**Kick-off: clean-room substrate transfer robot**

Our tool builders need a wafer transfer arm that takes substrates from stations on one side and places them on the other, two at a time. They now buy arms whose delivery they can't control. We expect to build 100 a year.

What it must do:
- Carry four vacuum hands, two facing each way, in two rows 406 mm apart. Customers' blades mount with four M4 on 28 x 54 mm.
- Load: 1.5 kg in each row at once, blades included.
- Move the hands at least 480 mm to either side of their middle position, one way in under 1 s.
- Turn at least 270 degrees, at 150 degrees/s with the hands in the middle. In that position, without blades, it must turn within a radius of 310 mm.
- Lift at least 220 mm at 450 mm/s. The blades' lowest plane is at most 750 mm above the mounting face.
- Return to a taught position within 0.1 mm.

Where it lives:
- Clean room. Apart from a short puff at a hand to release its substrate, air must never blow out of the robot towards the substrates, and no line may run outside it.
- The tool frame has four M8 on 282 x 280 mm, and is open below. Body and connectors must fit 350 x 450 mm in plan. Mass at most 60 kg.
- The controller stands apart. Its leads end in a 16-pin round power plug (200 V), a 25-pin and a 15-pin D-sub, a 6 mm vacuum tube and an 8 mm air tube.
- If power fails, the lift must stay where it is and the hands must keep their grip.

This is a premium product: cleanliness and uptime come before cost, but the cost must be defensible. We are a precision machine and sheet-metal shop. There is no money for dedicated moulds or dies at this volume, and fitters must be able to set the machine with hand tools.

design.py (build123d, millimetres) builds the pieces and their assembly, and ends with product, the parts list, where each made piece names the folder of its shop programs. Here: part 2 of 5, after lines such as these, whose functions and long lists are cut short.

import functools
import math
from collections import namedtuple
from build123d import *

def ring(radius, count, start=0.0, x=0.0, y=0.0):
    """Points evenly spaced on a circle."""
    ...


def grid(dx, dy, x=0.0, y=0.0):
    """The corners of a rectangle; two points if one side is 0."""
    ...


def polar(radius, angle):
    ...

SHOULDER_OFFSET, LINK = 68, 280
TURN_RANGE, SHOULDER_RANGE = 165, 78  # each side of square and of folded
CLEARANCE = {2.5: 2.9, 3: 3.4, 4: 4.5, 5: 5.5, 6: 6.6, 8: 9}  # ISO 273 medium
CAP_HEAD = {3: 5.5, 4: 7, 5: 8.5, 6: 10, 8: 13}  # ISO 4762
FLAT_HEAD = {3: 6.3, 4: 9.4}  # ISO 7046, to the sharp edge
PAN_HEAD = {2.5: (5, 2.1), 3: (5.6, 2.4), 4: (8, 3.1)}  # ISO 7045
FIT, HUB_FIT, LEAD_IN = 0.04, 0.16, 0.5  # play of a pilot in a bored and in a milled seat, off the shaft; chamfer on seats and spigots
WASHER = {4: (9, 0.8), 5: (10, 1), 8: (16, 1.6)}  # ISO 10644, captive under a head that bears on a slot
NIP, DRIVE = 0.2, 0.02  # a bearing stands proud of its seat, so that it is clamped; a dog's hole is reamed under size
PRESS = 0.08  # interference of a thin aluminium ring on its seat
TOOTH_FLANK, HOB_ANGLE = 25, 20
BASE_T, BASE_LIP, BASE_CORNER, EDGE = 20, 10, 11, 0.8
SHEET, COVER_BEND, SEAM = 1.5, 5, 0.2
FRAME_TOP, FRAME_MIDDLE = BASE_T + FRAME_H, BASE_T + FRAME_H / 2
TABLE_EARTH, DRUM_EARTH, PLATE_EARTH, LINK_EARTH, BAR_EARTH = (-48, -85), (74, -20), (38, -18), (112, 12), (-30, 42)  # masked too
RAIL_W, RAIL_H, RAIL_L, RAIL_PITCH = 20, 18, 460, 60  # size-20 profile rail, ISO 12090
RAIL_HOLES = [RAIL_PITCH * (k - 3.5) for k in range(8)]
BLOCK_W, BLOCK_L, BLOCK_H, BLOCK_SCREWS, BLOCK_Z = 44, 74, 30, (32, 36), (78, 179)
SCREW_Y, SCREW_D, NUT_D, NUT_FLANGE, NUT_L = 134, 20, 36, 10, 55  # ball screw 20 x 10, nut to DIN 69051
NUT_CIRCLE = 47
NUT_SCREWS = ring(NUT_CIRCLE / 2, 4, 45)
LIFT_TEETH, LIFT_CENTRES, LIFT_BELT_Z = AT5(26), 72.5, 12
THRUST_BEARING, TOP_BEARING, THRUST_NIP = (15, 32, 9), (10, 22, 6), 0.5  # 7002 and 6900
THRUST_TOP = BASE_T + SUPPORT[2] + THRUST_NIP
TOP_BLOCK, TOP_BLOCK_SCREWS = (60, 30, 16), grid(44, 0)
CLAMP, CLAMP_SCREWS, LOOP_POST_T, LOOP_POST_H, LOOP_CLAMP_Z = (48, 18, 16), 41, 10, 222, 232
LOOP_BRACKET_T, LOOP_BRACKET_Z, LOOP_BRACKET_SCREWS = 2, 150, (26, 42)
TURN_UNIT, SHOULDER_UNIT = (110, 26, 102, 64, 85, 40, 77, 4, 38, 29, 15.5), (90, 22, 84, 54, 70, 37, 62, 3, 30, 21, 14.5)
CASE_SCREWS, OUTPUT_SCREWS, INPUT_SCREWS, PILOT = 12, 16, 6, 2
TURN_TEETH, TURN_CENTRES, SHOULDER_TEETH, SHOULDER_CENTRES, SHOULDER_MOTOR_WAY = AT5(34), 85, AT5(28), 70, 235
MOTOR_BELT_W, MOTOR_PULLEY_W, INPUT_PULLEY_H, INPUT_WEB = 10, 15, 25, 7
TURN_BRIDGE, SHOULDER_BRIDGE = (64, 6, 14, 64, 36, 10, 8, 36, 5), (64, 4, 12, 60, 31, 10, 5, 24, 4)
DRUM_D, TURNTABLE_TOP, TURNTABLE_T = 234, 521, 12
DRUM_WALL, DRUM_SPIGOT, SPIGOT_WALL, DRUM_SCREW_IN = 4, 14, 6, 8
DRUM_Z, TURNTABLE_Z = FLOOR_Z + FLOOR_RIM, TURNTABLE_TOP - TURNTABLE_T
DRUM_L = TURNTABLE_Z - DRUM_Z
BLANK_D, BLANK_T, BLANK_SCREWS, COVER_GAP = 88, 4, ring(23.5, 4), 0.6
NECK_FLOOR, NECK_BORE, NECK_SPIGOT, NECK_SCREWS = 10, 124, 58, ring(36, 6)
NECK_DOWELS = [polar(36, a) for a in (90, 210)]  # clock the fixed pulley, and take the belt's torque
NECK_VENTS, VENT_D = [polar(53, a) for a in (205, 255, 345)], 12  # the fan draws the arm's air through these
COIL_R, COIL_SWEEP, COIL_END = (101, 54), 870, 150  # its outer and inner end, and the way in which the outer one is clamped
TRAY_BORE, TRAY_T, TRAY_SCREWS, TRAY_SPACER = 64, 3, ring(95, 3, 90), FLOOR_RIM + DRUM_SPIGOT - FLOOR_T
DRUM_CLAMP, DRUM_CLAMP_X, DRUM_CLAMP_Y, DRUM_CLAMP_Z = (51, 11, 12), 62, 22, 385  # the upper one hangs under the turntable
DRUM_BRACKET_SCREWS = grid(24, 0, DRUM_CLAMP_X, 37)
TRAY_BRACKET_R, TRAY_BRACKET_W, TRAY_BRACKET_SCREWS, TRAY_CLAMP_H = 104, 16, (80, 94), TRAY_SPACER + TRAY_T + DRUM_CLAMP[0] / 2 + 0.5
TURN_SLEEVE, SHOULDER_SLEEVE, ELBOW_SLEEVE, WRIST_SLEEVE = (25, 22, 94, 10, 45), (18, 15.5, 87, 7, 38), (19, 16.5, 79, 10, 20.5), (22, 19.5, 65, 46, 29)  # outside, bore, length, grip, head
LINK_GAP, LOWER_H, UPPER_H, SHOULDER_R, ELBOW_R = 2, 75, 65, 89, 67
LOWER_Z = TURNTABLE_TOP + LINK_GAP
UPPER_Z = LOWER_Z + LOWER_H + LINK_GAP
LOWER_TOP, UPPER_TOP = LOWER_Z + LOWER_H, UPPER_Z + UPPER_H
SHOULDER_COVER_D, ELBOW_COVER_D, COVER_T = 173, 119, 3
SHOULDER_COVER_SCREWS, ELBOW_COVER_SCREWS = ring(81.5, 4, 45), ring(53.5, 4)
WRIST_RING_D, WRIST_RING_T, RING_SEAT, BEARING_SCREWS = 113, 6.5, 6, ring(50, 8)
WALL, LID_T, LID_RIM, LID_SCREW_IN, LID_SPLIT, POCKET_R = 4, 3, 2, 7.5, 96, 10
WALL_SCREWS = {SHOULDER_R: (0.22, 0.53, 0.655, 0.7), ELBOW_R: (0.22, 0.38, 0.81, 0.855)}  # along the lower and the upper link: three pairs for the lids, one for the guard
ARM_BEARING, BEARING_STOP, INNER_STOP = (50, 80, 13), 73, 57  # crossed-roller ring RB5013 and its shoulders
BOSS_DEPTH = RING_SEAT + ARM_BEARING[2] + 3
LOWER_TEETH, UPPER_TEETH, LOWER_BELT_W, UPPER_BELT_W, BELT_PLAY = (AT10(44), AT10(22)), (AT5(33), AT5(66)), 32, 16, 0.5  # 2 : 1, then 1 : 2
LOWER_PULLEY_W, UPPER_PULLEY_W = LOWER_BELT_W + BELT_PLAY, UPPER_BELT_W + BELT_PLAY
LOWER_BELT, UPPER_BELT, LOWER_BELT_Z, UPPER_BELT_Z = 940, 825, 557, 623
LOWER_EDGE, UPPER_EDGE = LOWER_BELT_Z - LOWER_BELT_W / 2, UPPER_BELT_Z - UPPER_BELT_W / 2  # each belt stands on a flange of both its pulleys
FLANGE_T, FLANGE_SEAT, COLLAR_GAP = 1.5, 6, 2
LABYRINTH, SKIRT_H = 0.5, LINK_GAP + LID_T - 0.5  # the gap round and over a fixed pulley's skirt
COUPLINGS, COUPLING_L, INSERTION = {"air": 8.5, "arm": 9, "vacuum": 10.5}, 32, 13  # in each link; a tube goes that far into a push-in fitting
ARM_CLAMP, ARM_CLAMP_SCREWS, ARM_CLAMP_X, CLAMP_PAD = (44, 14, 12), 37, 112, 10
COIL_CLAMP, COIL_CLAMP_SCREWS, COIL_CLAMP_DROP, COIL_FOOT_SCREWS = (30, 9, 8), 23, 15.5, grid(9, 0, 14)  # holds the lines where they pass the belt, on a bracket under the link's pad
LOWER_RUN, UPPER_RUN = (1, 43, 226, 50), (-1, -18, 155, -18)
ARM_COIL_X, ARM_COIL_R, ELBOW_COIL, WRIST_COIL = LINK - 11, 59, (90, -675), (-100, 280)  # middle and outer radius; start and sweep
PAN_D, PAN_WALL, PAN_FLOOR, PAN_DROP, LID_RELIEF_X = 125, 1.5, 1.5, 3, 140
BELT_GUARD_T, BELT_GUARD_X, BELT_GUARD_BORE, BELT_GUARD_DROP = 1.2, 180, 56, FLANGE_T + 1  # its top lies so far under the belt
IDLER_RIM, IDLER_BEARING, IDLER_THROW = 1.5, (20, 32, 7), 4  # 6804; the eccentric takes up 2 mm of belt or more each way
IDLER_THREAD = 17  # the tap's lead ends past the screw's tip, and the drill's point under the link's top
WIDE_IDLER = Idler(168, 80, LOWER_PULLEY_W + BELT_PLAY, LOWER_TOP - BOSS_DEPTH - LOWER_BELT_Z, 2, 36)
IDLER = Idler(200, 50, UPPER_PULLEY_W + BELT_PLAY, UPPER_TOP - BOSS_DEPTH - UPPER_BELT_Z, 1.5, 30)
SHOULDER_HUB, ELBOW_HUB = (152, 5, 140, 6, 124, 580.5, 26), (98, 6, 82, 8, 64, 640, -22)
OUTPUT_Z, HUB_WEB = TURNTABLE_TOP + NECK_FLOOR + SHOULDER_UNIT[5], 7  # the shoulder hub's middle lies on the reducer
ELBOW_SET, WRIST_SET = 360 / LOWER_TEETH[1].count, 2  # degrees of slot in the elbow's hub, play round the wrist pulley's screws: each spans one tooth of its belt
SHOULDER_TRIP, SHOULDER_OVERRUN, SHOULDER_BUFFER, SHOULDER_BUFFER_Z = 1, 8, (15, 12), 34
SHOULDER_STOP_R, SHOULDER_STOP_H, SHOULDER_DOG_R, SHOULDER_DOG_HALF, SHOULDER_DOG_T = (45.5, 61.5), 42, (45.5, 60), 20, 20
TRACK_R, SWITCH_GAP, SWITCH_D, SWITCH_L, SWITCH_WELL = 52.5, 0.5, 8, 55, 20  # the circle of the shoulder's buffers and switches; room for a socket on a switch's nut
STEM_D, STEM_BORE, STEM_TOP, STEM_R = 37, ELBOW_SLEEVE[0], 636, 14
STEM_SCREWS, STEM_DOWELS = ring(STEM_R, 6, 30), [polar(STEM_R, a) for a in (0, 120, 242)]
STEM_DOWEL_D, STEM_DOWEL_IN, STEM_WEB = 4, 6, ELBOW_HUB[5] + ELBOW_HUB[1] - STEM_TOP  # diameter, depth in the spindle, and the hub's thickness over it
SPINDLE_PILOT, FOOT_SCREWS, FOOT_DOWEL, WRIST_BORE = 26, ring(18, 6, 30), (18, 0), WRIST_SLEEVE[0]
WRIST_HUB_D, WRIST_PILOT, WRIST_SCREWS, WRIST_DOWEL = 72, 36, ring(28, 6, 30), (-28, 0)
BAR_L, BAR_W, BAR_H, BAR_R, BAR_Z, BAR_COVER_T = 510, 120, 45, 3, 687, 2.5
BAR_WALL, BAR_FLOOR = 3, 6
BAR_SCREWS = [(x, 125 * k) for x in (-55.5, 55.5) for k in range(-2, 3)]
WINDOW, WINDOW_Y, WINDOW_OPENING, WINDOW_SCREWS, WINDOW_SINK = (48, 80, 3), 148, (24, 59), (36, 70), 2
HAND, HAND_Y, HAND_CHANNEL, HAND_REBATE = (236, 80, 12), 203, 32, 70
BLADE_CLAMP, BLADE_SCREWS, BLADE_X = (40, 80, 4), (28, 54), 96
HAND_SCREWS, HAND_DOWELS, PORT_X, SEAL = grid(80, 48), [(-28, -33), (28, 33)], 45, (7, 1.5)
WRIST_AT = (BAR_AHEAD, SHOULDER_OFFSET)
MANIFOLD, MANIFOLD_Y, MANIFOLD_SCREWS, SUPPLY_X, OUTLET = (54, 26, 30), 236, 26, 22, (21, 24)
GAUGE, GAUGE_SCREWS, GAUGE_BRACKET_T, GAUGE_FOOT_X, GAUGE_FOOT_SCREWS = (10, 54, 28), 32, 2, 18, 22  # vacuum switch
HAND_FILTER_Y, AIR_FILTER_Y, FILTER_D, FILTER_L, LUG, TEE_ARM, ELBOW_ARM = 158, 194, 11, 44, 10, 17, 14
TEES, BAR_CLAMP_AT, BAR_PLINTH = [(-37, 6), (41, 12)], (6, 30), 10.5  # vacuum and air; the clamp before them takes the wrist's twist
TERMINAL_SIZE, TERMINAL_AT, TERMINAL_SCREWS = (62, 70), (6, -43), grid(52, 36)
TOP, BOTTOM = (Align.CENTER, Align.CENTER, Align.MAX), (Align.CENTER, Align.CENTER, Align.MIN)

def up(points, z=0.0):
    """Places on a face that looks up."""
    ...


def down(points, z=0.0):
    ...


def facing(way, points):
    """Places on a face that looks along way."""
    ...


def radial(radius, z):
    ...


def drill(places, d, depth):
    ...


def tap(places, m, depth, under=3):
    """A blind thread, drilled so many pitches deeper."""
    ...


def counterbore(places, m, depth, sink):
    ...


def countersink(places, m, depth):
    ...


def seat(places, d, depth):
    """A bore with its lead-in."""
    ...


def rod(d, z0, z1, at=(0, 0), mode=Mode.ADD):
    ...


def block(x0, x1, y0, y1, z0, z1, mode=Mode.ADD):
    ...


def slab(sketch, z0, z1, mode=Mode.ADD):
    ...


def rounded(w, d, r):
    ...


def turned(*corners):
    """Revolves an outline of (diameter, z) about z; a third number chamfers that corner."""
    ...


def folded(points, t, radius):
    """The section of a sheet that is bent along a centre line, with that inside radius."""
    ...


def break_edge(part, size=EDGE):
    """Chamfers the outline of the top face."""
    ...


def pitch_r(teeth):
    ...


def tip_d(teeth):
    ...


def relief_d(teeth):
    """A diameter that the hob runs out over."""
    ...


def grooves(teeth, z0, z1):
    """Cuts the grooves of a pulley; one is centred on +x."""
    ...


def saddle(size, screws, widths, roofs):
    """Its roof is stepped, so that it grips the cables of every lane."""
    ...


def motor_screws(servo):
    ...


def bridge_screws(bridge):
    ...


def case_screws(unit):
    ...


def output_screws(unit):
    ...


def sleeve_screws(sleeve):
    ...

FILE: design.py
def make_coil_tray():
    """Carries the coil, clear of the floor's vents and screws; its rim lies on the floor's spigot, and the air passes through its middle."""
    r = DRUM_D / 2 - DRUM_WALL - 1
    with BuildPart() as part:
        with BuildSketch():
            Circle(r)
            Circle(TRAY_BORE / 2, mode=Mode.SUBTRACT)
            with PolarLocations(r, 1, COIL_END):
                RectangleRounded(2 * (r - TRAY_BRACKET_R + 1), TRAY_BRACKET_W + 2, 1, mode=Mode.SUBTRACT)
        extrude(amount=TRAY_T)
        countersink(up(TRAY_SCREWS, TRAY_T), 3, TRAY_T)
    return part.part


def make_tray_bracket():
    """Stands on the drum's floor, which is z = 0, and holds the coil's outer end."""
    t, r = LOOP_BRACKET_T, TRAY_BRACKET_R
    with BuildPart() as part:
        extrude(Plane.XZ * folded([(r + t / 2, TRAY_CLAMP_H + CLAMP[0] / 2 + 2), (r + t / 2, t / 2), (TRAY_BRACKET_SCREWS[0] - 7, t / 2)], t, t), amount=TRAY_BRACKET_W / 2, both=True)
        drill(facing((-1, 0, 0), [(r, y, z) for y, z in grid(0, CLAMP_SCREWS, y=TRAY_CLAMP_H)]), CLEARANCE[3], t)
        drill(up([(x, 0) for x in TRAY_BRACKET_SCREWS], t), CLEARANCE[4], t)
    return part.part


def make_drum():
    bore = DRUM_D - 2 * DRUM_WALL
    with BuildPart() as part:
        turned((bore, 0, LEAD_IN), (DRUM_D, 0), (DRUM_D, DRUM_L), (bore, DRUM_L, LEAD_IN))
        for z in (DRUM_SCREW_IN, DRUM_L - DRUM_SCREW_IN):
            countersink(radial(DRUM_D / 2 - 0.1, z), 4, DRUM_WALL + 1)
    return part.part


def make_drum_bracket():
    """Hangs under the turntable, which is z = 0, and holds the band that rises from the coil."""
    t, drop = LOOP_BRACKET_T, DRUM_CLAMP_Z - TURNTABLE_Z
    with BuildPart() as part:
        extrude(Plane.YZ.offset(DRUM_CLAMP_X) * folded([(DRUM_CLAMP_Y + t / 2, drop - 12), (DRUM_CLAMP_Y + t / 2, -t / 2), (DRUM_BRACKET_SCREWS[0][1] + 8, -t / 2)], t, t), amount=CLAMP[0] / 2, both=True)
        drill(facing((0, -1, 0), [(x, DRUM_CLAMP_Y, drop) for x, _ in grid(CLAMP_SCREWS, 0, DRUM_CLAMP_X)]), CLEARANCE[3], t)
        drill(up(DRUM_BRACKET_SCREWS), CLEARANCE[4], t)
    return part.part


# Folded, the lower link and its dog point to -y. Home is the dog's edge there; the two limit switches follow.
SHOULDER_SWITCHES = [polar(TRACK_R, a - 90) for a in (SHOULDER_DOG_HALF, *(s * (SHOULDER_DOG_HALF + SHOULDER_RANGE + SHOULDER_TRIP) for s in (-1, 1)))]
SHOULDER_STOP_HALF = 180 - SHOULDER_DOG_HALF - SHOULDER_RANGE - SHOULDER_OVERRUN  # to the buffers' tips
SHOULDER_STOP_SCREWS, SHOULDER_STOP_DOWELS = ([polar(sum(SHOULDER_STOP_R) / 2, 90 + a) for a in ways] for ways in ((-36, 0, 36), (-50, 50)))
SHOULDER_BUFFERS = [Rot(0, 0, 90 + s * SHOULDER_STOP_HALF) * facing((0, s, 0), [(TRACK_R, -s * SHOULDER_BUFFER[1], SHOULDER_BUFFER_Z)])[0] for s in (-1, 1)]
SHOULDER_DOG_SCREWS, SHOULDER_DOG_DOWEL = [polar(TRACK_R, a) for a in (-12, 12)], (TRACK_R, 0)
SHOULDER_MOTOR = Pos(0, SHOULDER_OFFSET) * Pos(*polar(SHOULDER_CENTRES, SHOULDER_MOTOR_WAY)) * Rot(0, 0, SHOULDER_MOTOR_WAY + 90)


def make_turntable():
    spigot, t = DRUM_D - 2 * DRUM_WALL - 0.1, TURNTABLE_T
    rim = DRUM_D - 2 * (DRUM_WALL + SPIGOT_WALL)
    with BuildPart() as part:
        turned((0, 0), (rim, 0), (rim, -DRUM_SPIGOT), (spigot, -DRUM_SPIGOT, 1), (spigot, 0), (DRUM_D, 0), (DRUM_D, t, 1.5), (0, t))
        drill(up([(0, -SHOULDER_OFFSET)], t), BLANK_D + COVER_GAP, BLANK_T)  # seat of a second arm
        drill(up([(0, -SHOULDER_OFFSET)], t), 34, t)
        drill(up([(x, y - SHOULDER_OFFSET) for x, y in BLANK_SCREWS], t), 4, t)
        seat(up([(0, SHOULDER_OFFSET)], t), NECK_SPIGOT, t)
        counterbore(down([(x, y + SHOULDER_OFFSET) for x, y in NECK_SCREWS]), 5, t, 5.5)
        drill(up([(x, y + SHOULDER_OFFSET) for x, y in NECK_DOWELS], t), 6, 8)
        tap([SHOULDER_MOTOR * p for p in down(bridge_screws(SHOULDER_BRIDGE))] + down([*DRUM_BRACKET_SCREWS, DRUM_EARTH]), 4, 7.5)
        for points, d in ((SHOULDER_SWITCHES, SWITCH_WELL), (NECK_VENTS, VENT_D)):  # under the neck
            drill(up([(x, y + SHOULDER_OFFSET) for x, y in points], t), d, t)
        drill(radial(DRUM_D / 2 - DRUM_WALL, -DRUM_SCREW_IN), 4, SPIGOT_WALL + 1)
    return part.part


def round_cover(d, t, screws, m):
    with BuildPart() as part:
        Cylinder(d / 2, t, align=BOTTOM)
        countersink(up(screws, t), m, t)
    return part.part


def make_blanking_cover():
    return round_cover(BLANK_D, BLANK_T, BLANK_SCREWS, 4)


def flange_d(teeth):
    """A little more than over the belt's back."""
    return math.ceil(tip_d(teeth) + 2 * teeth.back) + 1


def ring_seat_d(teeth):
    return math.ceil(2 * tip_d(teeth)) / 2


def skirt_d(teeth):
    return flange_d(teeth) + 4


def ring_seat(teeth, z, z0):
    """A fixed pulley's outline from its foot at z, over the belt ring's seat and the hob's run-out, to its teeth at z0."""
    seat, top = ring_seat_d(teeth), z + FLANGE_SEAT
    return (seat, z), (seat, top), (relief_d(teeth), top), (relief_d(teeth), z0), (tip_d(teeth), z0)


def belt_ring(teeth, height):
    """A fixed pulley's flange, pressed down over its teeth after hobbing. The belt stands on it, and doesn't move against it."""
    bore = ring_seat_d(teeth) - PRESS
    with BuildPart() as part:
        turned((bore, 0, LEAD_IN), (skirt_d(teeth), 0), (skirt_d(teeth), SKIRT_H), (flange_d(teeth), SKIRT_H), (flange_d(teeth), height, LEAD_IN),
               (bore + 0.4, height), (bore + 0.4, FLANGE_SEAT), (bore, FLANGE_SEAT))
    return part.part


def make_shoulder_belt_ring():
    return belt_ring(LOWER_TEETH[0], LOWER_EDGE - TURNTABLE_TOP)


def make_elbow_belt_ring():
    return belt_ring(UPPER_TEETH[0], UPPER_EDGE - LOWER_TOP)


def make_shoulder_pulley():
    """The neck on the turntable: the lower belt's fixed pulley, with the reducer, its stop and its switches inside.."""
    teeth, z0 = LOWER_TEETH[0], LOWER_EDGE - TURNTABLE_TOP
    z1 = z0 + LOWER_PULLEY_W
    with BuildPart() as part:
        turned((SHOULDER_UNIT[3], -3), (NECK_SPIGOT - FIT, -3, LEAD_IN), (NECK_SPIGOT - FIT, 0), *ring_seat(teeth, 0, z0),
               (tip_d(teeth), z1, LEAD_IN), (NECK_BORE, z1, LEAD_IN), (NECK_BORE, NECK_FLOOR), (SHOULDER_UNIT[3], NECK_FLOOR, LEAD_IN))
        grooves(teeth, z0, z1)
        drill(up(NECK_SCREWS + SHOULDER_STOP_SCREWS + SHOULDER_STOP_DOWELS, NECK_FLOOR), 5, NECK_FLOOR)
        drill(up(NECK_DOWELS, NECK_FLOOR), 6, NECK_FLOOR)
        drill(up(SHOULDER_SWITCHES, NECK_FLOOR), SWITCH_D, NECK_FLOOR)
        drill(up(case_screws(SHOULDER_UNIT), NECK_FLOOR), 3, NECK_FLOOR)
        drill(up(NECK_VENTS, NECK_FLOOR), VENT_D, NECK_FLOOR)
    return part.part

def sector(radii, middle, half):
    with BuildSketch() as sketch:
        Circle(radii[1])
        Circle(radii[0], mode=Mode.SUBTRACT)
        Polygon((0, 0), *(polar(2 * radii[1], middle + s * half) for s in (-1, 0, 1)), align=None, mode=Mode.INTERSECT)
    return sketch.sketch


def make_shoulder_stop():
    """Is dowelled to the neck's floor, clear of the reducer, with a buffer on each end."""
    h = SHOULDER_STOP_H
    with BuildPart() as part:
        slab(sector(SHOULDER_STOP_R, 90, SHOULDER_STOP_HALF), 0, h)
        with Locations(*SHOULDER_BUFFERS):
            Box(2 * h, 2 * h, 2 * SHOULDER_BUFFER[1], align=BOTTOM, mode=Mode.SUBTRACT)
        tap(SHOULDER_BUFFERS, 4, 8)
        counterbore(up(SHOULDER_STOP_SCREWS, h), 5, h, 5.5)
        drill(down(SHOULDER_STOP_DOWELS), 5, 8)
    return part.part


def make_shoulder_dog():
    """Hangs under the hub; it passes over the switches, and meets a buffer past each end of the range."""
    with BuildPart() as part:
        slab(sector(SHOULDER_DOG_R, 0, SHOULDER_DOG_HALF), 0, SHOULDER_DOG_T)
        tap(up(SHOULDER_DOG_SCREWS, SHOULDER_DOG_T), 5, 12)
        drill(up([SHOULDER_DOG_DOWEL], SHOULDER_DOG_T), 5, 8)
    return part.part


# ================================================================ belts
def belt_run(wheels):
    """The arcs (x, y, radius, from, sweep) of a belt's cord line round wheels (x, y, radius), anticlockwise; a negative radius presses on its back."""
    normals = []
    for (x0, y0, r0), (x1, y1, r1) in zip(wheels, wheels[1:] + wheels[:1]):
        normals.append(math.degrees(math.atan2(y1 - y0, x1 - x0) - math.acos((r0 - r1) / math.hypot(x1 - x0, y1 - y0))))
    return [(x, y, r, a, (b - a) % 360 - 360 * (r < 0)) for (x, y, r), a, b in zip(wheels, normals[-1:] + normals, normals)]


def on_arc(arc, part, out=0.0):
    x, y, r, start, sweep = arc
    return Vector(x, y) + Vector(*polar(r + out, start + sweep * part))


def arm_wheels(teeth, idler, y):
    return [(0, 0, pitch_r(teeth[0])), (LINK, 0, pitch_r(teeth[1])), (idler.x, y, -(idler.d / 2 + teeth[0].back - teeth[0].cord))]


def idler_y(teeth, idler, length):
    """Where the idler stands when a belt of that length is tight."""
    near, far = 0, 50
    for _ in range(20):
        run = belt_run(arm_wheels(teeth, idler, y := (near + far) / 2))
        needed = sum(math.radians(a[4]) * a[2] + (on_arc(b, 0) - on_arc(a, 1)).length for a, b in zip(run, run[1:] + run[:1]))
        near, far = (y, far) if needed > length else (near, y)
    return round(y, 1)


LOWER_IDLER_Y, UPPER_IDLER_Y = idler_y(LOWER_TEETH, WIDE_IDLER, LOWER_BELT), idler_y(UPPER_TEETH, IDLER, UPPER_BELT)


def make_belt(form, wheels, width, clocked=(0, 0)):
    """A belt for teeth of that form, centred on z = 0; clocked says where a groove of each pulley lies."""
    run, teeth, high = belt_run(wheels), [], form.cord + form.height
    foot = form.tip / 2 + high * math.tan(math.radians(TOOTH_FLANK))
    lag = lambda k, angle: math.radians(clocked[k] - angle) * run[k][2] % form.pitch if k < 2 else form.pitch / 2  # along the belt to the next groove
    for k, (x, y, r, start, sweep) in enumerate(run):
        if r > 0:
            along = [lag(k, start) + form.pitch * n for n in range(int((math.radians(sweep) * r - lag(k, start)) / form.pitch) + 1)]
            teeth += [Pos(x, y) * Rot(0, 0, start + math.degrees(s / r)) * Pos(r, 0) for s in along]
        n = (k + 1) % len(run)
        a, b = on_arc(run[k], 1), on_arc(run[n], 0)
        first, last = lag(k, start + sweep), (b - a).length + lag(n, run[n][3]) - form.pitch
        count = round((last - first) / form.pitch)
        teeth += [Pos(a + (b - a).normalized() * (first + (last - first) * n / count)) * Rot(0, 0, start + sweep) for n in range(count + 1)]
    with BuildPart() as part:
        with BuildSketch():
            for out, mode in ((form.back - form.cord, Mode.ADD), (-form.cord, Mode.SUBTRACT)):
                with BuildLine():
                    for arc, following in zip(run, run[1:] + run[:1]):
                        ThreePointArc(*(on_arc(arc, f, out) for f in (0, 0.5, 1)))
                        Line(on_arc(arc, 1, out), on_arc(following, 0, out))
                make_face(mode=mode)
            with Locations(*teeth):
                Polygon((-high, form.tip / 2), (-high, -form.tip / 2), (0, -foot), (0, foot), align=None)
        extrude(amount=width / 2, both=True)
    return part.part


def motor_belt(teeth, centres, clocked=(0, -90)):
    return make_belt(teeth, [(0, 0, pitch_r(teeth)), (centres, 0, pitch_r(teeth))], MOTOR_BELT_W, clocked)


# ================================================================ links
def link_outline(r0, inset=0.0):
    """A link in plan, from its first axis at the origin to its second on +x."""
    a, ends = math.degrees(math.acos((r0 - ELBOW_R) / LINK)), (Vector(0, 0), Vector(LINK, 0))
    on = lambda k, angle: ends[k] + Vector(*polar((r0, ELBOW_R)[k] - inset, angle))
    with BuildSketch() as sketch:
        with BuildLine():
            ThreePointArc(on(0, a), on(0, 180), on(0, -a))
            Line(on(0, -a), on(1, -a))
            ThreePointArc(on(1, -a), on(1, 0), on(1, a))
            Line(on(1, a), on(0, a))
        make_face()
    return sketch.sketch


def along_walls(r0, *parts):
    """Screws in both straight walls of a link, at these parts of their length."""
    a = math.degrees(math.acos((r0 - ELBOW_R) / LINK))
    near, far = Vector(*polar(r0 - LID_SCREW_IN, a)), Vector(LINK, 0) + Vector(*polar(ELBOW_R - LID_SCREW_IN, a))
    return [(p.X, s * p.Y) for p in (near + (far - near) * f for f in parts) for s in (-1, 1)]


def lid_screws(r0):
    return [*(polar(r0 - LID_SCREW_IN, a) for a in (-120, 120)), *along_walls(r0, *WALL_SCREWS[r0][:3]), *(ring(ELBOW_R - LID_SCREW_IN, 1, a, LINK)[0] for a in (-25, 25))]


def guard_screws(r0):
    return [*along_walls(r0, WALL_SCREWS[r0][3]), (LINK + ELBOW_R - LID_SCREW_IN, 0)]


def link_pocket(r0, discs=(), pads=(), ledges=True):
    """The room in a link, less the lids' bosses, the guard's ledges, discs (x, radius) and pads (corner, far corner)."""
    with BuildSketch() as sketch:
        add(link_outline(r0, WALL))
        with Locations(*lid_screws(r0), *guard_screws(r0) * ledges):
            Circle(4.5, mode=Mode.SUBTRACT)
        for x, r in discs:
            with Locations((x, 0)):
                Circle(r, mode=Mode.SUBTRACT)
        for (x0, y0), (x1, y1) in pads:
            with Locations(((x0 + x1) / 2, (y0 + y1) / 2)):
                Rectangle(abs(x1 - x0), abs(y1 - y0), mode=Mode.SUBTRACT)
    core = max(sketch.faces(), key=lambda f: f.area).outer_wire().offset_2d(-POCKET_R)
    return Sketch([Face(core.offset_2d(POCKET_R))])


def hub_screws(hub):
    return ring(hub[2] / 2, 6, hub[6] + 30)


def link(r0, height, z, hub, cover, cover_screws, idler, run, belt_edge):
    """Its hub lies in a well at the first axis, and the next joint's bearing at the second."""
    (hub_d, _, _, ledge_t, ledge_bore, hub_z, cable_way), (side, clamp_y, down_x, down_y) = hub, run
    ledge, pad, guard, far = hub_z - z, height - BOSS_DEPTH, belt_edge - BELT_GUARD_DROP - z, [(LINK, 0)]
    well, boss = (0, hub_d / 2 + 11), (LINK, WRIST_RING_D / 2 + 2)
    pads = [((idler[0] - 24, idler[1] - 18), (LINK, idler[1] + 18 if side > 0 else r0)), ((down_x + 4, down_y - COIL_CLAMP[0] / 2), (LINK, r0 if side > 0 else idler[1]))]  # over the idler and the coil's bracket
    clamp_pad = (0 if side > 0 else ARM_CLAMP_X - ARM_CLAMP[2] / 2, LINK_EARTH[1] - 7 * side), (ARM_CLAMP_X + ARM_CLAMP[2] / 2, side * r0)
    with BuildPart() as part:
        slab(link_outline(r0), 0, height)
        break_edge(part, LEAD_IN)
        # underside
        slab(link_outline(r0, LID_RIM), 0, LID_T, Mode.SUBTRACT)
        slab(link_pocket(r0, ledges=False), LID_T, guard, Mode.SUBTRACT)
        slab(link_pocket(r0), guard, ledge - ledge_t, Mode.SUBTRACT)
        slab(link_pocket(r0, [well]), ledge - ledge_t, pad, Mode.SUBTRACT)
        slab(link_pocket(r0, [well, boss], pads), pad, height - CLAMP_PAD, Mode.SUBTRACT)
        slab(link_pocket(r0, [well, boss], [*pads, clamp_pad]), height - CLAMP_PAD, height - WALL, Mode.SUBTRACT)
        with BuildSketch() as way:  # the cables leave the well here
            with Locations(Rot(0, 0, cable_way) * Pos(hub_d / 2 + 7, 0)):
                RectangleRounded(40, 32, POCKET_R)
        slab(way.sketch, LID_T, height - 6, Mode.SUBTRACT)
        tap(down(lid_screws(r0), LID_T), 3, 7)
        tap(down(guard_screws(r0), guard), 3, 7)
        tap(down([(idler[0] - IDLER_THROW, idler[1])], pad), 8, IDLER_THREAD, under=2)
        tap(down([(down_x + x, down_y) for x, _ in COIL_FOOT_SCREWS], pad), 3, 7)
        tap(down(grid(0, ARM_CLAMP_SCREWS, ARM_CLAMP_X, clamp_y), height - CLAMP_PAD), 3, 7)
        tap(down([LINK_EARTH], height - CLAMP_PAD), 4, 6)
        # first axis
        drill(up([(0, 0)], height), cover + COVER_GAP, COVER_T)
        seat(up([(0, 0)], height - COVER_T), hub_d, height - COVER_T - ledge)
        drill(up([(0, 0)], ledge), ledge_bore, ledge_t)
        tap(up(cover_screws, height - COVER_T), 3, 7)
        drill(up(hub_screws(hub), ledge), 4, ledge_t)
        # second axis
        drill(up(far, height), WRIST_RING_D + COVER_GAP, RING_SEAT + NIP)
        seat(up(far, height - RING_SEAT - NIP), ARM_BEARING[1], ARM_BEARING[2] - NIP)
        drill(up(far, height), BEARING_STOP, BOSS_DEPTH)
        tap(up([(LINK + x, y) for x, y in BEARING_SCREWS], height - RING_SEAT - NIP), 3, 8)
    return part.part


def make_lower_link():
    return link(SHOULDER_R, LOWER_H, LOWER_Z, SHOULDER_HUB, SHOULDER_COVER_D, SHOULDER_COVER_SCREWS, (WIDE_IDLER.x, LOWER_IDLER_Y), LOWER_RUN, LOWER_EDGE)


def make_upper_link():
    return link(ELBOW_R, UPPER_H, UPPER_Z, ELBOW_HUB, ELBOW_COVER_D, ELBOW_COVER_SCREWS, (IDLER.x, UPPER_IDLER_Y), UPPER_RUN, UPPER_EDGE)


def collar_screws(teeth):
    return ring(skirt_d(teeth) / 2 + 4.5, 3, 60)


def lid(r0, teeth=None):
    """Two lids close a link from below. The inner one runs close round the skirt of the fixed pulley of so many teeth;
    the outer one comes off in place, for the belt, the idler, the couplings and the wrist's setting.."""
    side = -1 if teeth else 1
    with BuildPart() as part:
        slab(link_outline(r0, LID_RIM + SEAM), 0, LID_T)
        block(LID_SPLIT + side * SEAM / 2, LID_SPLIT - side * LINK, -r0, r0, 0, LID_T, Mode.SUBTRACT)
        if teeth:
            drill(down([(0, 0)]), skirt_d(teeth) + 2 * LABYRINTH, LID_T)
            countersink(down(collar_screws(teeth)), 3, LID_T)
        countersink(down([p for p in lid_screws(r0) if side * (p[0] - LID_SPLIT) > 0]), 3, LID_T)
    return part.part


def make_shoulder_lid():
    return lid(SHOULDER_R, LOWER_TEETH[0])


def make_lower_lid():
    """Its pan holds the elbow's coil. It is thinned where it lies over the turntable, so that it drops out of its rebate and slides off.."""
    with BuildPart() as part:
        add(lid(SHOULDER_R))
        rod(PAN_D + 2 * PAN_WALL, -PAN_DROP, 0, (ARM_COIL_X, 0))
        chamfer(part.edges().sort_by(Axis.Z)[0], EDGE)
        block(0, LID_RELIEF_X, -SHOULDER_R, SHOULDER_R, 0, LID_T / 2, Mode.SUBTRACT)
        seat(up([(ARM_COIL_X, 0)], LID_T), PAN_D, LID_T + PAN_DROP - PAN_FLOOR)
    return part.part


def make_elbow_lid():
    return lid(ELBOW_R, UPPER_TEETH[0])


def make_upper_lid():
    return lid(ELBOW_R)


def collar(teeth, height, bosses=()):
    """Stands on an inner lid, clear of the belt, and reaches in over the pulley's skirt, which makes a stepped labyrinth.."""
    bore, d = flange_d(teeth) + 2 * LABYRINTH, skirt_d(teeth) + 15
    with BuildPart() as part:
        turned((bore, 0, LEAD_IN), (d, 0), (d, height), (bore, height, LEAD_IN))
        tap(down(collar_screws(teeth)), 3, 6)
        for at in bosses:
            rod(12, 0, height, at, Mode.SUBTRACT)
    return part.part


def make_shoulder_collar():
    return collar(LOWER_TEETH[0], LOWER_EDGE - COLLAR_GAP - LOWER_Z - LID_T, lid_screws(SHOULDER_R)[:2])


def make_elbow_collar():
    return collar(UPPER_TEETH[0], UPPER_EDGE - COLLAR_GAP - UPPER_Z - LID_T)


def belt_guard(r0, notch):
    """Parts a coil from the belt, the pulley and the idler above it.."""
    x0, x1, y0, y1 = notch
    with BuildPart() as part:
        with BuildSketch():
            add(Face(link_pocket(r0, ledges=False).face().outer_wire().offset_2d(-SEAM)))
            with Locations((BELT_GUARD_X, 0)):
                Rectangle(2 * LINK, LINK, align=(Align.MAX, Align.CENTER), mode=Mode.SUBTRACT)
            with Locations(((x0 + x1) / 2, (y0 + y1) / 2)):
                RectangleRounded(x1 - x0, y1 - y0, 5, mode=Mode.SUBTRACT)
        extrude(amount=BELT_GUARD_T)
        drill(down([(LINK, 0)]), BELT_GUARD_BORE, BELT_GUARD_T)
        drill(down(guard_screws(r0)), CLEARANCE[3], BELT_GUARD_T)
    return part.part


def make_lower_belt_guard():
    _, _, x, y = LOWER_RUN
    return belt_guard(SHOULDER_R, (x - 10, x + 26, y - 12, SHOULDER_R))  # the lines come down through its notch


def make_upper_belt_guard():
    return belt_guard(ELBOW_R, (0, IDLER.x + 9, UPPER_IDLER_Y - 12, UPPER_IDLER_Y + 12))  # the idler is set through its notch


def make_coil_bracket():
    """Hangs under a link's pad, which is z = 0."""
    t = LOOP_BRACKET_T
    with BuildPart() as part:
        extrude(Plane.XZ * folded([(t / 2, -COIL_CLAMP_DROP - 5), (t / 2, -t / 2), (COIL_FOOT_SCREWS[1][0] + 5, -t / 2)], t, t), amount=COIL_CLAMP[0] / 2, both=True)
        drill(facing((-1, 0, 0), [(0, y, z) for y, z in grid(COIL_CLAMP_SCREWS, 0, y=-COIL_CLAMP_DROP)]), CLEARANCE[3], t)
        drill(up(COIL_FOOT_SCREWS), CLEARANCE[3], t)
    return part.part


ARM_LANES = [d + 0.5 for d in COUPLINGS.values()]


def make_arm_clamp():
    """Grips the three couplings at which a link's lines part.."""
    return saddle(ARM_CLAMP, ARM_CLAMP_SCREWS, ARM_LANES, [d - FIT for d in COUPLINGS.values()])


def make_shoulder_cover():
    return round_cover(SHOULDER_COVER_D, COVER_T, SHOULDER_COVER_SCREWS, 3)


def make_elbow_cover():
    return round_cover(ELBOW_COVER_D, COVER_T, ELBOW_COVER_SCREWS, 3)


HUB_TOP = SHOULDER_HUB[5] + SHOULDER_HUB[1]


def make_shoulder_hub():
    """Is dished, so that its rim lies above the belt; z = 0 is the reducer's output."""
    d, output, ledge, top = SHOULDER_HUB[0] - HUB_FIT, SHOULDER_UNIT[4], SHOULDER_HUB[4] - 1, HUB_TOP - OUTPUT_Z
    rim, boss, dish = top - SHOULDER_HUB[1], output + 18, output + 2
    with BuildPart() as part:
        turned((SHOULDER_SLEEVE[0], 0), (output, 0), (output, -PILOT, LEAD_IN), (boss, -PILOT), (boss, HUB_WEB), (ledge, HUB_WEB, LEAD_IN), (ledge, rim), (d, rim, LEAD_IN), (d, top, LEAD_IN),
               (dish, top, 1), (dish, HUB_WEB), (SHOULDER_SLEEVE[0], HUB_WEB, LEAD_IN))
        drill(up(output_screws(SHOULDER_UNIT), HUB_WEB), CLEARANCE[3], HUB_WEB)
        drill(up(sleeve_screws(SHOULDER_SLEEVE), HUB_WEB), 3, HUB_WEB)
        drill(up(hub_screws(SHOULDER_HUB), top), CLEARANCE[4], SHOULDER_HUB[1])
        counterbore(up(SHOULDER_DOG_SCREWS, top), 5, top - HUB_WEB, 5)
        drill(up([SHOULDER_DOG_DOWEL], top), 5, top - HUB_WEB)
    return part.part


def make_elbow_hub():
    d, t = ELBOW_HUB[0] - HUB_FIT, ELBOW_HUB[1]
    stem = STEM_TOP - ELBOW_HUB[5]
    with BuildPart() as part:
        turned((STEM_BORE, stem), (STEM_D, stem), (STEM_D, stem - PILOT, LEAD_IN), (STEM_D + 8, stem - PILOT), (STEM_D + 8, 0), (d, 0, LEAD_IN), (d, t, LEAD_IN), (STEM_BORE, t, 0.3))
        drill(up(STEM_SCREWS, t), CLEARANCE[4], t - stem)
        drill(up(STEM_SCREWS, t), 7.5, 4)
        drill(up(STEM_DOWELS, t), STEM_DOWEL_D, STEM_WEB)
        with BuildSketch():  # the upper link is set in these, so that the wrist travels square to the shoulder's offset
            with BuildLine(mode=Mode.PRIVATE):
                middle = CenterArc((0, 0), ELBOW_HUB[2] / 2, -ELBOW_SET / 2, ELBOW_SET)
            with PolarLocations(0, 6, ELBOW_HUB[6] + 30):
                SlotArc(middle, CLEARANCE[4])
        extrude(amount=t, mode=Mode.SUBTRACT)
    return part.part


def spindle_foot(bore):
    """The outline from a spindle's bore round its pilot to the shoulder on the bearing; z = 0 is the bearing's underside."""
    journal, _, width = ARM_BEARING
    return (bore, -PILOT), (SPINDLE_PILOT - FIT, -PILOT, LEAD_IN), (SPINDLE_PILOT - FIT, NIP), (journal, NIP, LEAD_IN), (journal, width), (INNER_STOP, width)


LOWER_BEARING_Z, UPPER_BEARING_Z = (z - RING_SEAT - ARM_BEARING[2] for z in (LOWER_TOP, UPPER_TOP))


def make_elbow_spindle():
    collar, top = ARM_BEARING[2] + 2, STEM_TOP - LOWER_BEARING_Z
    with BuildPart() as part:
        turned(*spindle_foot(STEM_BORE), (INNER_STOP, collar), (STEM_D - FIT, collar), (STEM_D - FIT, top, LEAD_IN), (STEM_BORE + 1, top), (STEM_BORE + 1, top - 3), (STEM_BORE, top - 3.5))
        tap(down(FOOT_SCREWS, NIP), 4, 8)
        drill(down([FOOT_DOWEL], NIP), 4, 6 - NIP)
        tap(up(STEM_SCREWS, top), 4, 8)
        drill(up(STEM_DOWELS, top), STEM_DOWEL_D, STEM_DOWEL_IN)
    return part.part


def make_wrist_spindle():
    neck, top = ARM_BEARING[2] + 3, BAR_Z - UPPER_BEARING_Z
    with BuildPart() as part:
        turned(*spindle_foot(WRIST_BORE), (INNER_STOP, neck), (WRIST_HUB_D, neck, LEAD_IN), (WRIST_HUB_D, top, LEAD_IN), (WRIST_PILOT - FIT, top), (WRIST_PILOT - FIT, top + 3, LEAD_IN), (WRIST_BORE, top + 3, LEAD_IN))
        tap(down(FOOT_SCREWS, NIP), 4, 8)
        tap(up(WRIST_SCREWS, top), 5, 12)
        drill(up([WRIST_DOWEL], top), 4, 6)
    return part.part


PULLEY_WEB, WRIST_WEB, ELBOW_RECESS, WRIST_RECESS = 10, 19, 52, 90


def spindle_pulley(teeth, width, drop, recess, bore, play=0):
    """Hangs under a spindle and clamps its bearing's inner ring; z = 0 is the bearing's underside, and the belt's lower edge runs drop below it."""
    z0, z1, tip = -drop, width - drop, tip_d(teeth)
    web = -WRIST_WEB if recess > INNER_STOP else -PULLEY_WEB
    with BuildPart() as part:
        turned((recess, z0, LEAD_IN), (tip, z0, LEAD_IN), (tip, z1), (INNER_STOP, z1), (INNER_STOP, 0, LEAD_IN), (SPINDLE_PILOT, 0, LEAD_IN), (SPINDLE_PILOT, -PILOT - 0.5), (bore, -PILOT - 0.5), (bore, web), (recess, web))
        grooves(teeth, z0, z1)
        drill(up(FOOT_SCREWS), 4 + play if play else CLEARANCE[4], -web)
        if not play:
            drill(up([FOOT_DOWEL]), 4, 7)
    return part.part


def make_elbow_pulley():
    return spindle_pulley(LOWER_TEETH[1], LOWER_PULLEY_W, LOWER_BEARING_Z - LOWER_EDGE, ELBOW_RECESS, STEM_BORE)


def make_wrist_pulley():
    return spindle_pulley(UPPER_TEETH[1], UPPER_PULLEY_W, UPPER_BEARING_Z - UPPER_EDGE, WRIST_RECESS, WRIST_BORE + 1, WRIST_SET)  # the crossbar is set square in its wide holes


def pulley_flange(teeth, recess):
    """Is pressed into a spindle pulley's recess after hobbing, and carries the belt's lower edge at z = 0."""
    seat, bore = recess + PRESS, recess - 2 * FLANGE_T
    with BuildPart() as part:
        turned((bore, -FLANGE_T, 1), (flange_d(teeth), -FLANGE_T), (flange_d(teeth), 0, LEAD_IN), (seat, 0), (seat, FLANGE_SEAT, LEAD_IN), (bore, FLANGE_SEAT))
    return part.part


def make_elbow_flange():
    return pulley_flange(LOWER_TEETH[1], ELBOW_RECESS)


def make_wrist_flange():
    return pulley_flange(UPPER_TEETH[1], WRIST_RECESS)


def make_fixed_pulley():
    """Clamps the elbow bearing's outer ring in the lower link, and stands up into the upper link round the spindle."""
    teeth, z0 = UPPER_TEETH[0], UPPER_EDGE - (LOWER_TOP - RING_SEAT)
    tip, z1, bore, flange = tip_d(teeth), z0 + UPPER_PULLEY_W, STEM_D + 2, WRIST_RING_D + COVER_GAP - HUB_FIT
    with BuildPart() as part:
        turned((bore, 2.5), (BEARING_STOP, 2.5), (BEARING_STOP, 0), (flange, 0, LEAD_IN), (flange, RING_SEAT),
               *ring_seat(teeth, RING_SEAT, z0), (tip, z1, LEAD_IN), (bore, z1, LEAD_IN))
        grooves(teeth, z0, z1)
        counterbore(up(BEARING_SCREWS, RING_SEAT), 3, RING_SEAT, 3)
    return part.part


def make_wrist_ring():
    t, gap = WRIST_RING_T, WRIST_HUB_D + 5
    with BuildPart() as part:
        turned((BEARING_STOP, 0), (WRIST_RING_D, 0, LEAD_IN), (WRIST_RING_D, t, LEAD_IN), (88, t), (88, t - 1), (gap, t - 1), (gap, 2), (BEARING_STOP, 2))
        counterbore(up(BEARING_SCREWS, t), 3, t, 3.5)
    return part.part


def idler_bearings(idler):
    """How far below the link's pad the two bearings begin."""
    half = idler.width / 2 + IDLER_RIM - idler.recess
    return idler.drop - half, idler.drop + half - IDLER_BEARING[2]


def pin_length(idler):
    return idler_bearings(idler)[1] + IDLER_BEARING[2] + 0.1  # leaves the roller that much end float


def idler_pin(idler):
    """An eccentric: a pin key in the small hole swings it round its M8 screw to tension the belt, and the screw then clamps it.
    The belt's worst pull turns the wide one with 12 N m, against 26 of friction."""
    journal, stand, end = IDLER_BEARING[0], idler_bearings(idler)[0], pin_length(idler)
    with BuildPart() as part:
        turned((0, 0), (idler.foot, 0, 0.3), (idler.foot, stand - 1), (23, stand - 1), (23, stand), (journal, stand), (journal, end, 0.3), (0, end))
        drill(up([(IDLER_THROW, 0)], end), 8.2, end)
        drill(up([(-6, 0)], end), 3, 8)
    return part.part


def idler_roller(idler):
    """Its flange, at z = 0, lies over the belt and keeps it down on the pulleys' flanges."""
    bore, stop, w, flange = IDLER_BEARING[1] - 0.016, IDLER_BEARING[1] - 3, idler.width + IDLER_RIM, idler.d + 5
    near, far = idler.recess + IDLER_BEARING[2], w + IDLER_RIM - idler.recess - IDLER_BEARING[2]
    with BuildPart() as part:
        turned((bore, 0, 0.3), (flange, 0), (flange, IDLER_RIM, 0.3), (idler.d, IDLER_RIM), (idler.d, w, 0.3), (bore, w, 0.3), (bore, far), (stop, far), (stop, near), (bore, near))
        if idler is WIDE_IDLER:
            drill(down([(0, 0)]), idler.foot + 2, IDLER_RIM)  # clears the pin's foot
            seat(down([(0, 0)], IDLER_RIM), bore, 1)
            drill(down(ring(29, 8)), 16, w)  # lighten it
    return part.part


def make_wide_idler_pin():
    return idler_pin(WIDE_IDLER)


def make_idler_pin():
    return idler_pin(IDLER)


def make_wide_idler_roller():
    return idler_roller(WIDE_IDLER)


def make_idler_roller():
    return idler_roller(IDLER)


# ================================================================ crossbar
def both_hands(points):
    return [(x, y + s * HAND_Y) for s in (-1, 1) for x, y in points]


PORTS = both_hands(grid(2 * PORT_X, 0))
MANIFOLD_BOLTS = grid(MANIFOLD_SCREWS, 2 * MANIFOLD_Y)
GAUGE_FOOT_BOLTS = [p for s in (-1, 1) for p in grid(0, GAUGE_FOOT_SCREWS, s * GAUGE_FOOT_X, s * WINDOW_Y)]
HAND_FILTERS, AIR_FILTERS = ([Rot(0, 0, half) * Pos(x, y) * Rot(0, 0, turn) for half in (180, 0) for x, y, turn in spots]  # one between each hand and its valves, and one before each manifold's air port
                             for spots in ([(-PORT_X, HAND_FILTER_Y, 180), (PORT_X, HAND_FILTER_Y, 0)], [(SUPPLY_X, AIR_FILTER_Y, 180)]))
TEE_SEATS = [Pos(*TEES[0]), Pos(*TEES[1]) * Rot(0, 0, 180)]
LUG_BOLTS = [tuple((place * Pos(-LUG, 0)).position)[:2] for place in HAND_FILTERS + AIR_FILTERS + TEE_SEATS]
TERMINAL_BOLTS = [(x + TERMINAL_AT[0], y + TERMINAL_AT[1]) for x, y in TERMINAL_SCREWS]
BEAM_BOLTS = [(x + WRIST_AT[0], y + WRIST_AT[1]) for x, y in WRIST_SCREWS]
BEAM_DOWEL = (WRIST_AT[0] + WRIST_DOWEL[0], WRIST_AT[1])

def make_crossbar_beam():
    h = BAR_H - BAR_COVER_T
    with BuildPart() as part:
        with BuildSketch():
            RectangleRounded(BAR_W, BAR_L, BAR_R)
        extrude(amount=h)
        break_edge(part, LEAD_IN)
        with BuildSketch(mode=Mode.PRIVATE) as room:
            Rectangle(BAR_W - 2 * BAR_WALL, BAR_L - 2 * BAR_WALL)
            with Locations(*BAR_SCREWS):
                Circle(4, mode=Mode.SUBTRACT)
        slab(Face(room.face().outer_wire().offset_2d(-8).offset_2d(8)), BAR_FLOOR, h, Mode.SUBTRACT)
        tap(up(BAR_SCREWS, h), 3, 7)
        slab(Pos(*BAR_CLAMP_AT) * rounded(COIL_CLAMP[0], COIL_CLAMP[2], 1), BAR_FLOOR, BAR_FLOOR + BAR_PLINTH)
        tap(up(grid(COIL_CLAMP_SCREWS, 0, *BAR_CLAMP_AT), BAR_FLOOR + BAR_PLINTH), 3, 8)
        seat(down([WRIST_AT]), WRIST_PILOT, BAR_FLOOR)
        drill(up(BEAM_BOLTS + both_hands(HAND_SCREWS), BAR_FLOOR), CLEARANCE[5], BAR_FLOOR)
        drill(up([BEAM_DOWEL, BAR_EARTH] + both_hands(HAND_DOWELS), BAR_FLOOR), 4, BAR_FLOOR)
        drill(up(PORTS, BAR_FLOOR), 5, BAR_FLOOR)
        drill(up(MANIFOLD_BOLTS + GAUGE_FOOT_BOLTS + LUG_BOLTS + TERMINAL_BOLTS, BAR_FLOOR), 3, BAR_FLOOR)
    return part.part


WINDOW_BOLTS = [p for s in (-1, 1) for p in grid(*WINDOW_SCREWS, y=s * WINDOW_Y)]


def make_crossbar_cover():
    with BuildPart() as part:
        with BuildSketch():
            RectangleRounded(BAR_W - 1, BAR_L - 1, BAR_R)
            with Locations(*grid(0, 2 * WINDOW_Y)):
                RectangleRounded(*WINDOW_OPENING, 3.5, mode=Mode.SUBTRACT)
        extrude(amount=BAR_COVER_T)
        countersink(up(BAR_SCREWS, BAR_COVER_T), 3, BAR_COVER_T)
        drill(up(WINDOW_BOLTS, BAR_COVER_T), 2.5, BAR_COVER_T)
    return part.part


def make_window():
    w, d, t = WINDOW
    with BuildPart() as part:
        with BuildSketch():
            RectangleRounded(w, d, 2)
        extrude(amount=t)
        counterbore(up(grid(*WINDOW_SCREWS), t), 2.5, t, WINDOW_SINK)  # flat seats: a cone would craze the plastic
    return part.part


BLADE_BOLTS = [p for s in (-1, 1) for p in grid(*BLADE_SCREWS, s * BLADE_X)]


def make_hand_plate():
    """A blade, which comes with its O-ring and longer screws, is clamped in the rebate under each end; its tongue reaches in to the vacuum port."""
    w, d, t = HAND
    with BuildPart() as part:
        Box(w, d, t, align=BOTTOM)
        break_edge(part, LEAD_IN)
        Box(HAND_CHANNEL, d, t / 2, align=BOTTOM, mode=Mode.SUBTRACT)
        with BuildSketch():
            with Locations(*grid(w + HAND_REBATE * 2, 0)):
                Rectangle(w, d)
            with Locations(*grid(2 * HAND_REBATE, 0)):
                SlotCenterToCenter(2 * (HAND_REBATE - PORT_X), 24)
        extrude(amount=BLADE_CLAMP[2], mode=Mode.SUBTRACT)
        counterbore(up(BLADE_BOLTS, t), 4, t, 4)
        drill(up(HAND_SCREWS, t), 5, t)
        drill(up(HAND_DOWELS, t), 4, 6)
        drill(up(grid(2 * PORT_X, 0), t), 3.4, t)
        drill(up(grid(2 * PORT_X, 0), t), SEAL[0] + 2 * SEAL[1], 0.8 * SEAL[1])  # O-ring 7 x 1.5
    return part.part


def make_blade_clamp():
    w, d, t = BLADE_CLAMP
    with BuildPart() as part:
        with Locations((HAND[0] / 2 - w / 2 - BLADE_X, 0)):
            Box(w, d, t, align=BOTTOM)
        drill(up(grid(*BLADE_SCREWS), t), 4, t)
    return part.part


GAUGE_Z = 20  # the vacuum switches' screws above the floor


def make_switch_bracket():
    """Stands between two vacuum switches, under a window.."""
    t = GAUGE_BRACKET_T
    with BuildPart() as part:
        extrude(Plane.XZ * folded([(0, GAUGE_Z + 7), (0, t / 2), (GAUGE_FOOT_X + 6, t / 2)], t, t), amount=GAUGE_SCREWS / 2 + 7, both=True)
        drill(up(grid(0, GAUGE_FOOT_SCREWS, GAUGE_FOOT_X), t), CLEARANCE[3], t)
        drill(facing((1, 0, 0), [(t / 2, s * GAUGE_SCREWS / 2, GAUGE_Z) for s in (-1, 1)]), CLEARANCE[3], t)
    return part.part


# ================================================================ bought parts
def hex_socket(af, z, depth):
    with BuildSketch() as sketch:
        RegularPolygon(af / 2, 6, major_radius=False)
    slab(sketch.sketch, z - depth, z, Mode.SUBTRACT)


def hexagon(af, z0, z1):
    with BuildSketch() as sketch:
        RegularPolygon(af / 2, 6, major_radius=False)
    slab(sketch.sketch, z0, z1)


def cross_recess(m, z):
    for turn in (0, 90):
        with BuildSketch(Plane.XZ.rotated((0, 0, turn))) as sketch:
            Polygon((-0.5 * m, z), (-0.15 * m, z - 0.5 * m), (0.15 * m, z - 0.5 * m), (0.5 * m, z), align=None)
        extrude(sketch.sketch, amount=0.1 * m, both=True, mode=Mode.SUBTRACT)


@functools.cache
def make_screw(standard, m, length):
    """The origin is on the face that bears, or on a countersunk head's top; the shank points to -z. ISO10644 is a cap screw with its washer."""
    key, tip = {3: 2.5, 4: 3, 5: 4, 6: 5, 8: 6}.get(m), [(0, -length), (m, -length, 0.1 * m)]
    with BuildPart() as part:
        if standard == "ISO4762":
            turned(*tip, (m, 0), (CAP_HEAD[m], 0), (CAP_HEAD[m], m, 0.1 * m), (0, m))
            hex_socket(key, m, 0.55 * m)
        elif standard == "ISO10644":
            d, t = WASHER[m]
            turned((0, t - length), (m, t - length, 0.1 * m), (m, 0), (d, 0), (d, t), (CAP_HEAD[m], t), (CAP_HEAD[m], t + m, 0.1 * m), (0, t + m))
            hex_socket(key, t + m, 0.55 * m)
        elif standard == "ISO7046":
            turned(*tip, (m, -(FLAT_HEAD[m] - m) / 2), (FLAT_HEAD[m] - 0.4, -0.2), (FLAT_HEAD[m] - 0.4, 0), (0, 0))
            cross_recess(m, 0)
        elif standard == "ISO7045":
            d, h = PAN_HEAD[m]
            turned(*tip, (m, 0), (d, 0), (d, 0.45 * h), (0.85 * d, 0.78 * h), (0.6 * d, h), (0, h))
            cross_recess(m, h)
        elif standard == "ISO7380":
            turned(*tip, (m, 0), (1.9 * m, 0), (1.9 * m, 0.1 * m), (1.5 * m, 0.36 * m), (0.85 * m, 0.55 * m), (0, 0.55 * m))
            hex_socket(2.5, 0.55 * m, 0.35 * m)
        else:
            turned(*tip, (m, 0), (0, 0))
            hex_socket(m / 2, 0, m / 2)
    return part.part


@functools.cache
def make_dowel(d, length):
    with BuildPart() as part:
        turned((0, 0), (d, 0, 0.1 * d), (d, length, 0.1 * d), (0, length))
    return part.part


def make_nut(m, af, height):
    with BuildPart() as part:
        hexagon(af, 0, height)
        rod(m, 0, height, mode=Mode.SUBTRACT)
    return part.part


def make_flange_nut():
    with BuildPart() as part:
        hexagon(5.5, 0, 3.7)
        rod(8, 0, 0.8)
        rod(3, 0, 3.7, mode=Mode.SUBTRACT)
    return part.part


def make_tube(bore, d, length):
    """A washer, a spacer or a ring terminal."""
    with BuildPart() as part:
        turned((bore, 0), (d, 0), (d, length), (bore, length))
    return part.part


LOCK_NUT_H, STUD_FLANGE, LUG_T, TOOTHED_T = 7, 0.8, 1, 0.5


def make_lock_nut():
    with BuildPart() as part:
        turned((15, 0), (21, 0), (21, 2), (25, 2), (25, 6), (21, 6), (20, LOCK_NUT_H), (15, LOCK_NUT_H))
        with PolarLocations(12.5, 4):
            Box(3.8, 4, 2 * LOCK_NUT_H, mode=Mode.SUBTRACT)
    return part.part


def make_races(size, parting):
    """A rolling bearing's inner and outer ring."""
    bore, d, w = size
    vee = lambda at: [(at, 0), (at, 0.3 * w), (at + 0.3 * w, w / 2), (at, 0.7 * w), (at, w)]
    with BuildPart() as inner:
        turned((bore, 0), *vee(parting), (bore, w))
    with BuildPart() as outer:
        turned((d, 0, 0.3), *vee(parting + 0.1), (d, w, 0.3))
    return inner.part, outer.part


def make_weld_stud(m, length):
    with BuildPart() as part:
        turned((0, 0), (m + 1.5, 0), (m + 1.5, STUD_FLANGE), (m, STUD_FLANGE), (m, length, 0.3), (0, length))
    return part.part


def make_o_ring():
    with BuildPart() as part:
        Torus((SEAL[0] + SEAL[1]) / 2, SEAL[1] / 2)
    return part.part


def make_buffer(d, height, m, stud):
    with BuildPart() as part:
        turned((0, -stud), (m, -stud, 0.4), (m, 0), (d, 0), (d, height, 1), (0, height))
    return part.part


def rail_section(grow=0.0):
    w = RAIL_W / 2 + grow
    side = [(w, 0), (w, -5), (w - 3, -8), (w - 3, -10), (w, -13), (w, -RAIL_H - grow)]
    with BuildSketch() as sketch:
        Polygon(*[(-x, y) for x, y in side], *side[::-1], align=None)
    return sketch.sketch


def make_rail():
    with BuildPart() as part:
        slab(rail_section(), -RAIL_L / 2, RAIL_L / 2)
        holes = facing((0, -1, 0), [(0, -RAIL_H, z) for z in RAIL_HOLES])
        drill(holes, 6, RAIL_H)
        drill(holes, 9.5, 8.5)
    return part.part


def make_rail_block():
    with BuildPart() as part:
        block(-BLOCK_W / 2, BLOCK_W / 2, -BLOCK_H, -4, -25, 25)
        block(1 - BLOCK_W / 2, BLOCK_W / 2 - 1, 1 - BLOCK_H, -4, -BLOCK_L / 2, BLOCK_L / 2)
        slab(rail_section(0.03), -BLOCK_L, BLOCK_L, Mode.SUBTRACT)
        drill(facing((0, -1, 0), [(x, -BLOCK_H, z) for x, z in grid(*BLOCK_SCREWS)]), 5, 6)
    return part.part


def shaft_key(d, width, z0, z1, play=0.0, mode=Mode.ADD):
    """A parallel key to DIN 6885, on +x; it is drawn as one with its shaft"""
    block(0, d / 2 + 0.4 * width + 4 * play, -width / 2 - play, width / 2 + play, z0, z1, mode)


THRUST_Z = THRUST_TOP - 2 * THRUST_BEARING[2]
SCREW_END, SCREW_KEY, SCREW_TOP = 12, 4, FRAME_TOP - TOP_BLOCK[2]


def make_ball_screw():
    top, foot = SCREW_TOP + TOP_BEARING[2], LIFT_BELT_Z - MOTOR_PULLEY_W / 2
    with BuildPart() as part:
        turned((0, foot), (SCREW_END, foot, LEAD_IN), (SCREW_END, foot + MOTOR_PULLEY_W), (15, foot + MOTOR_PULLEY_W), (15, THRUST_TOP), (SCREW_D, THRUST_TOP),
               (SCREW_D, SCREW_TOP - 4, 1), (13, SCREW_TOP - 4), (13, SCREW_TOP), (10, SCREW_TOP), (10, top, LEAD_IN), (0, top))
        shaft_key(SCREW_END, SCREW_KEY, foot + 1, foot + 13)
    return part.part


def make_ball_nut():
    with BuildPart() as part:
        rod(58, -NUT_FLANGE, 0)
        Box(60, 44, 2 * NUT_L, mode=Mode.INTERSECT)
        rod(NUT_D, 0, NUT_L - NUT_FLANGE)
        rod(SCREW_D + 0.1, -NUT_L, NUT_L, mode=Mode.SUBTRACT)
        drill(up(NUT_SCREWS + ring(NUT_CIRCLE / 2, 2)), CLEARANCE[6], NUT_FLANGE)
    return part.part


def plug_z(servo):
    """How far a servo's power and encoder plugs lie behind its flange."""
    return -24, 12 - servo[1]


def make_servo(servo):
    """The stator with its plugs on -x, and the rotor; the flange is z = 0 and the shaft points up."""
    frame, length, flange, pilot, _, m, shaft, reach, key = servo
    with BuildPart() as stator:
        with BuildSketch() as square:
            Rectangle(frame, frame)
            chamfer(square.vertices(), frame / 20)
        extrude(amount=-length)
        for x, y in motor_screws(servo):
            with Locations((x * 1.1, y * 1.1, -flange)):
                Cylinder(CAP_HEAD[m] / 2 + 0.1 * math.hypot(x, y) + 0.6, length, align=TOP, mode=Mode.SUBTRACT)
        rod(pilot - 0.02, 0, 2.5)
        drill(up(motor_screws(servo)), CLEARANCE[m], flange)
        for z, y in zip(plug_z(servo), (1, -1)):
            block(-frame / 2 - 12, -frame / 2, 0, y * 12, z - 8, z + 8)
        rod(shaft + 0.06, 2 - length / 2, 3, mode=Mode.SUBTRACT)
        rod(0.5 * frame + 1, -length + 24, -flange - 2, mode=Mode.SUBTRACT)
    with BuildPart() as rotor:
        turned((0, 24.5 - length), (0.5 * frame, 24.5 - length), (0.5 * frame, -flange - 2.1), (shaft, -flange - 2.1), (shaft, reach, LEAD_IN), (0, reach))
        shaft_key(shaft, key, 12, reach - 4)
    return stator.part, rotor.part


def make_motor_pulley(teeth, bore, key, flanged=True):
    """A stock AT5 pulley, centred on z = 0, with a keyway on +x and a set screw on +y."""
    w, tip = MOTOR_PULLEY_W / 2, tip_d(teeth)
    with BuildPart() as part:
        rod(tip, -w, w)
        grooves(teeth, -w, w)
        for z in (-w, w - 1.5) if flanged else ():
            rod(tip + 4.5, z, z + 1.5)
        rod(bore, -w, w, mode=Mode.SUBTRACT)
        shaft_key(bore, key, -w, w, 0.02, Mode.SUBTRACT)
        drill(facing((0, 1, 0), [(0, tip / 2, 0)]), 4, tip / 2)
    return part.part
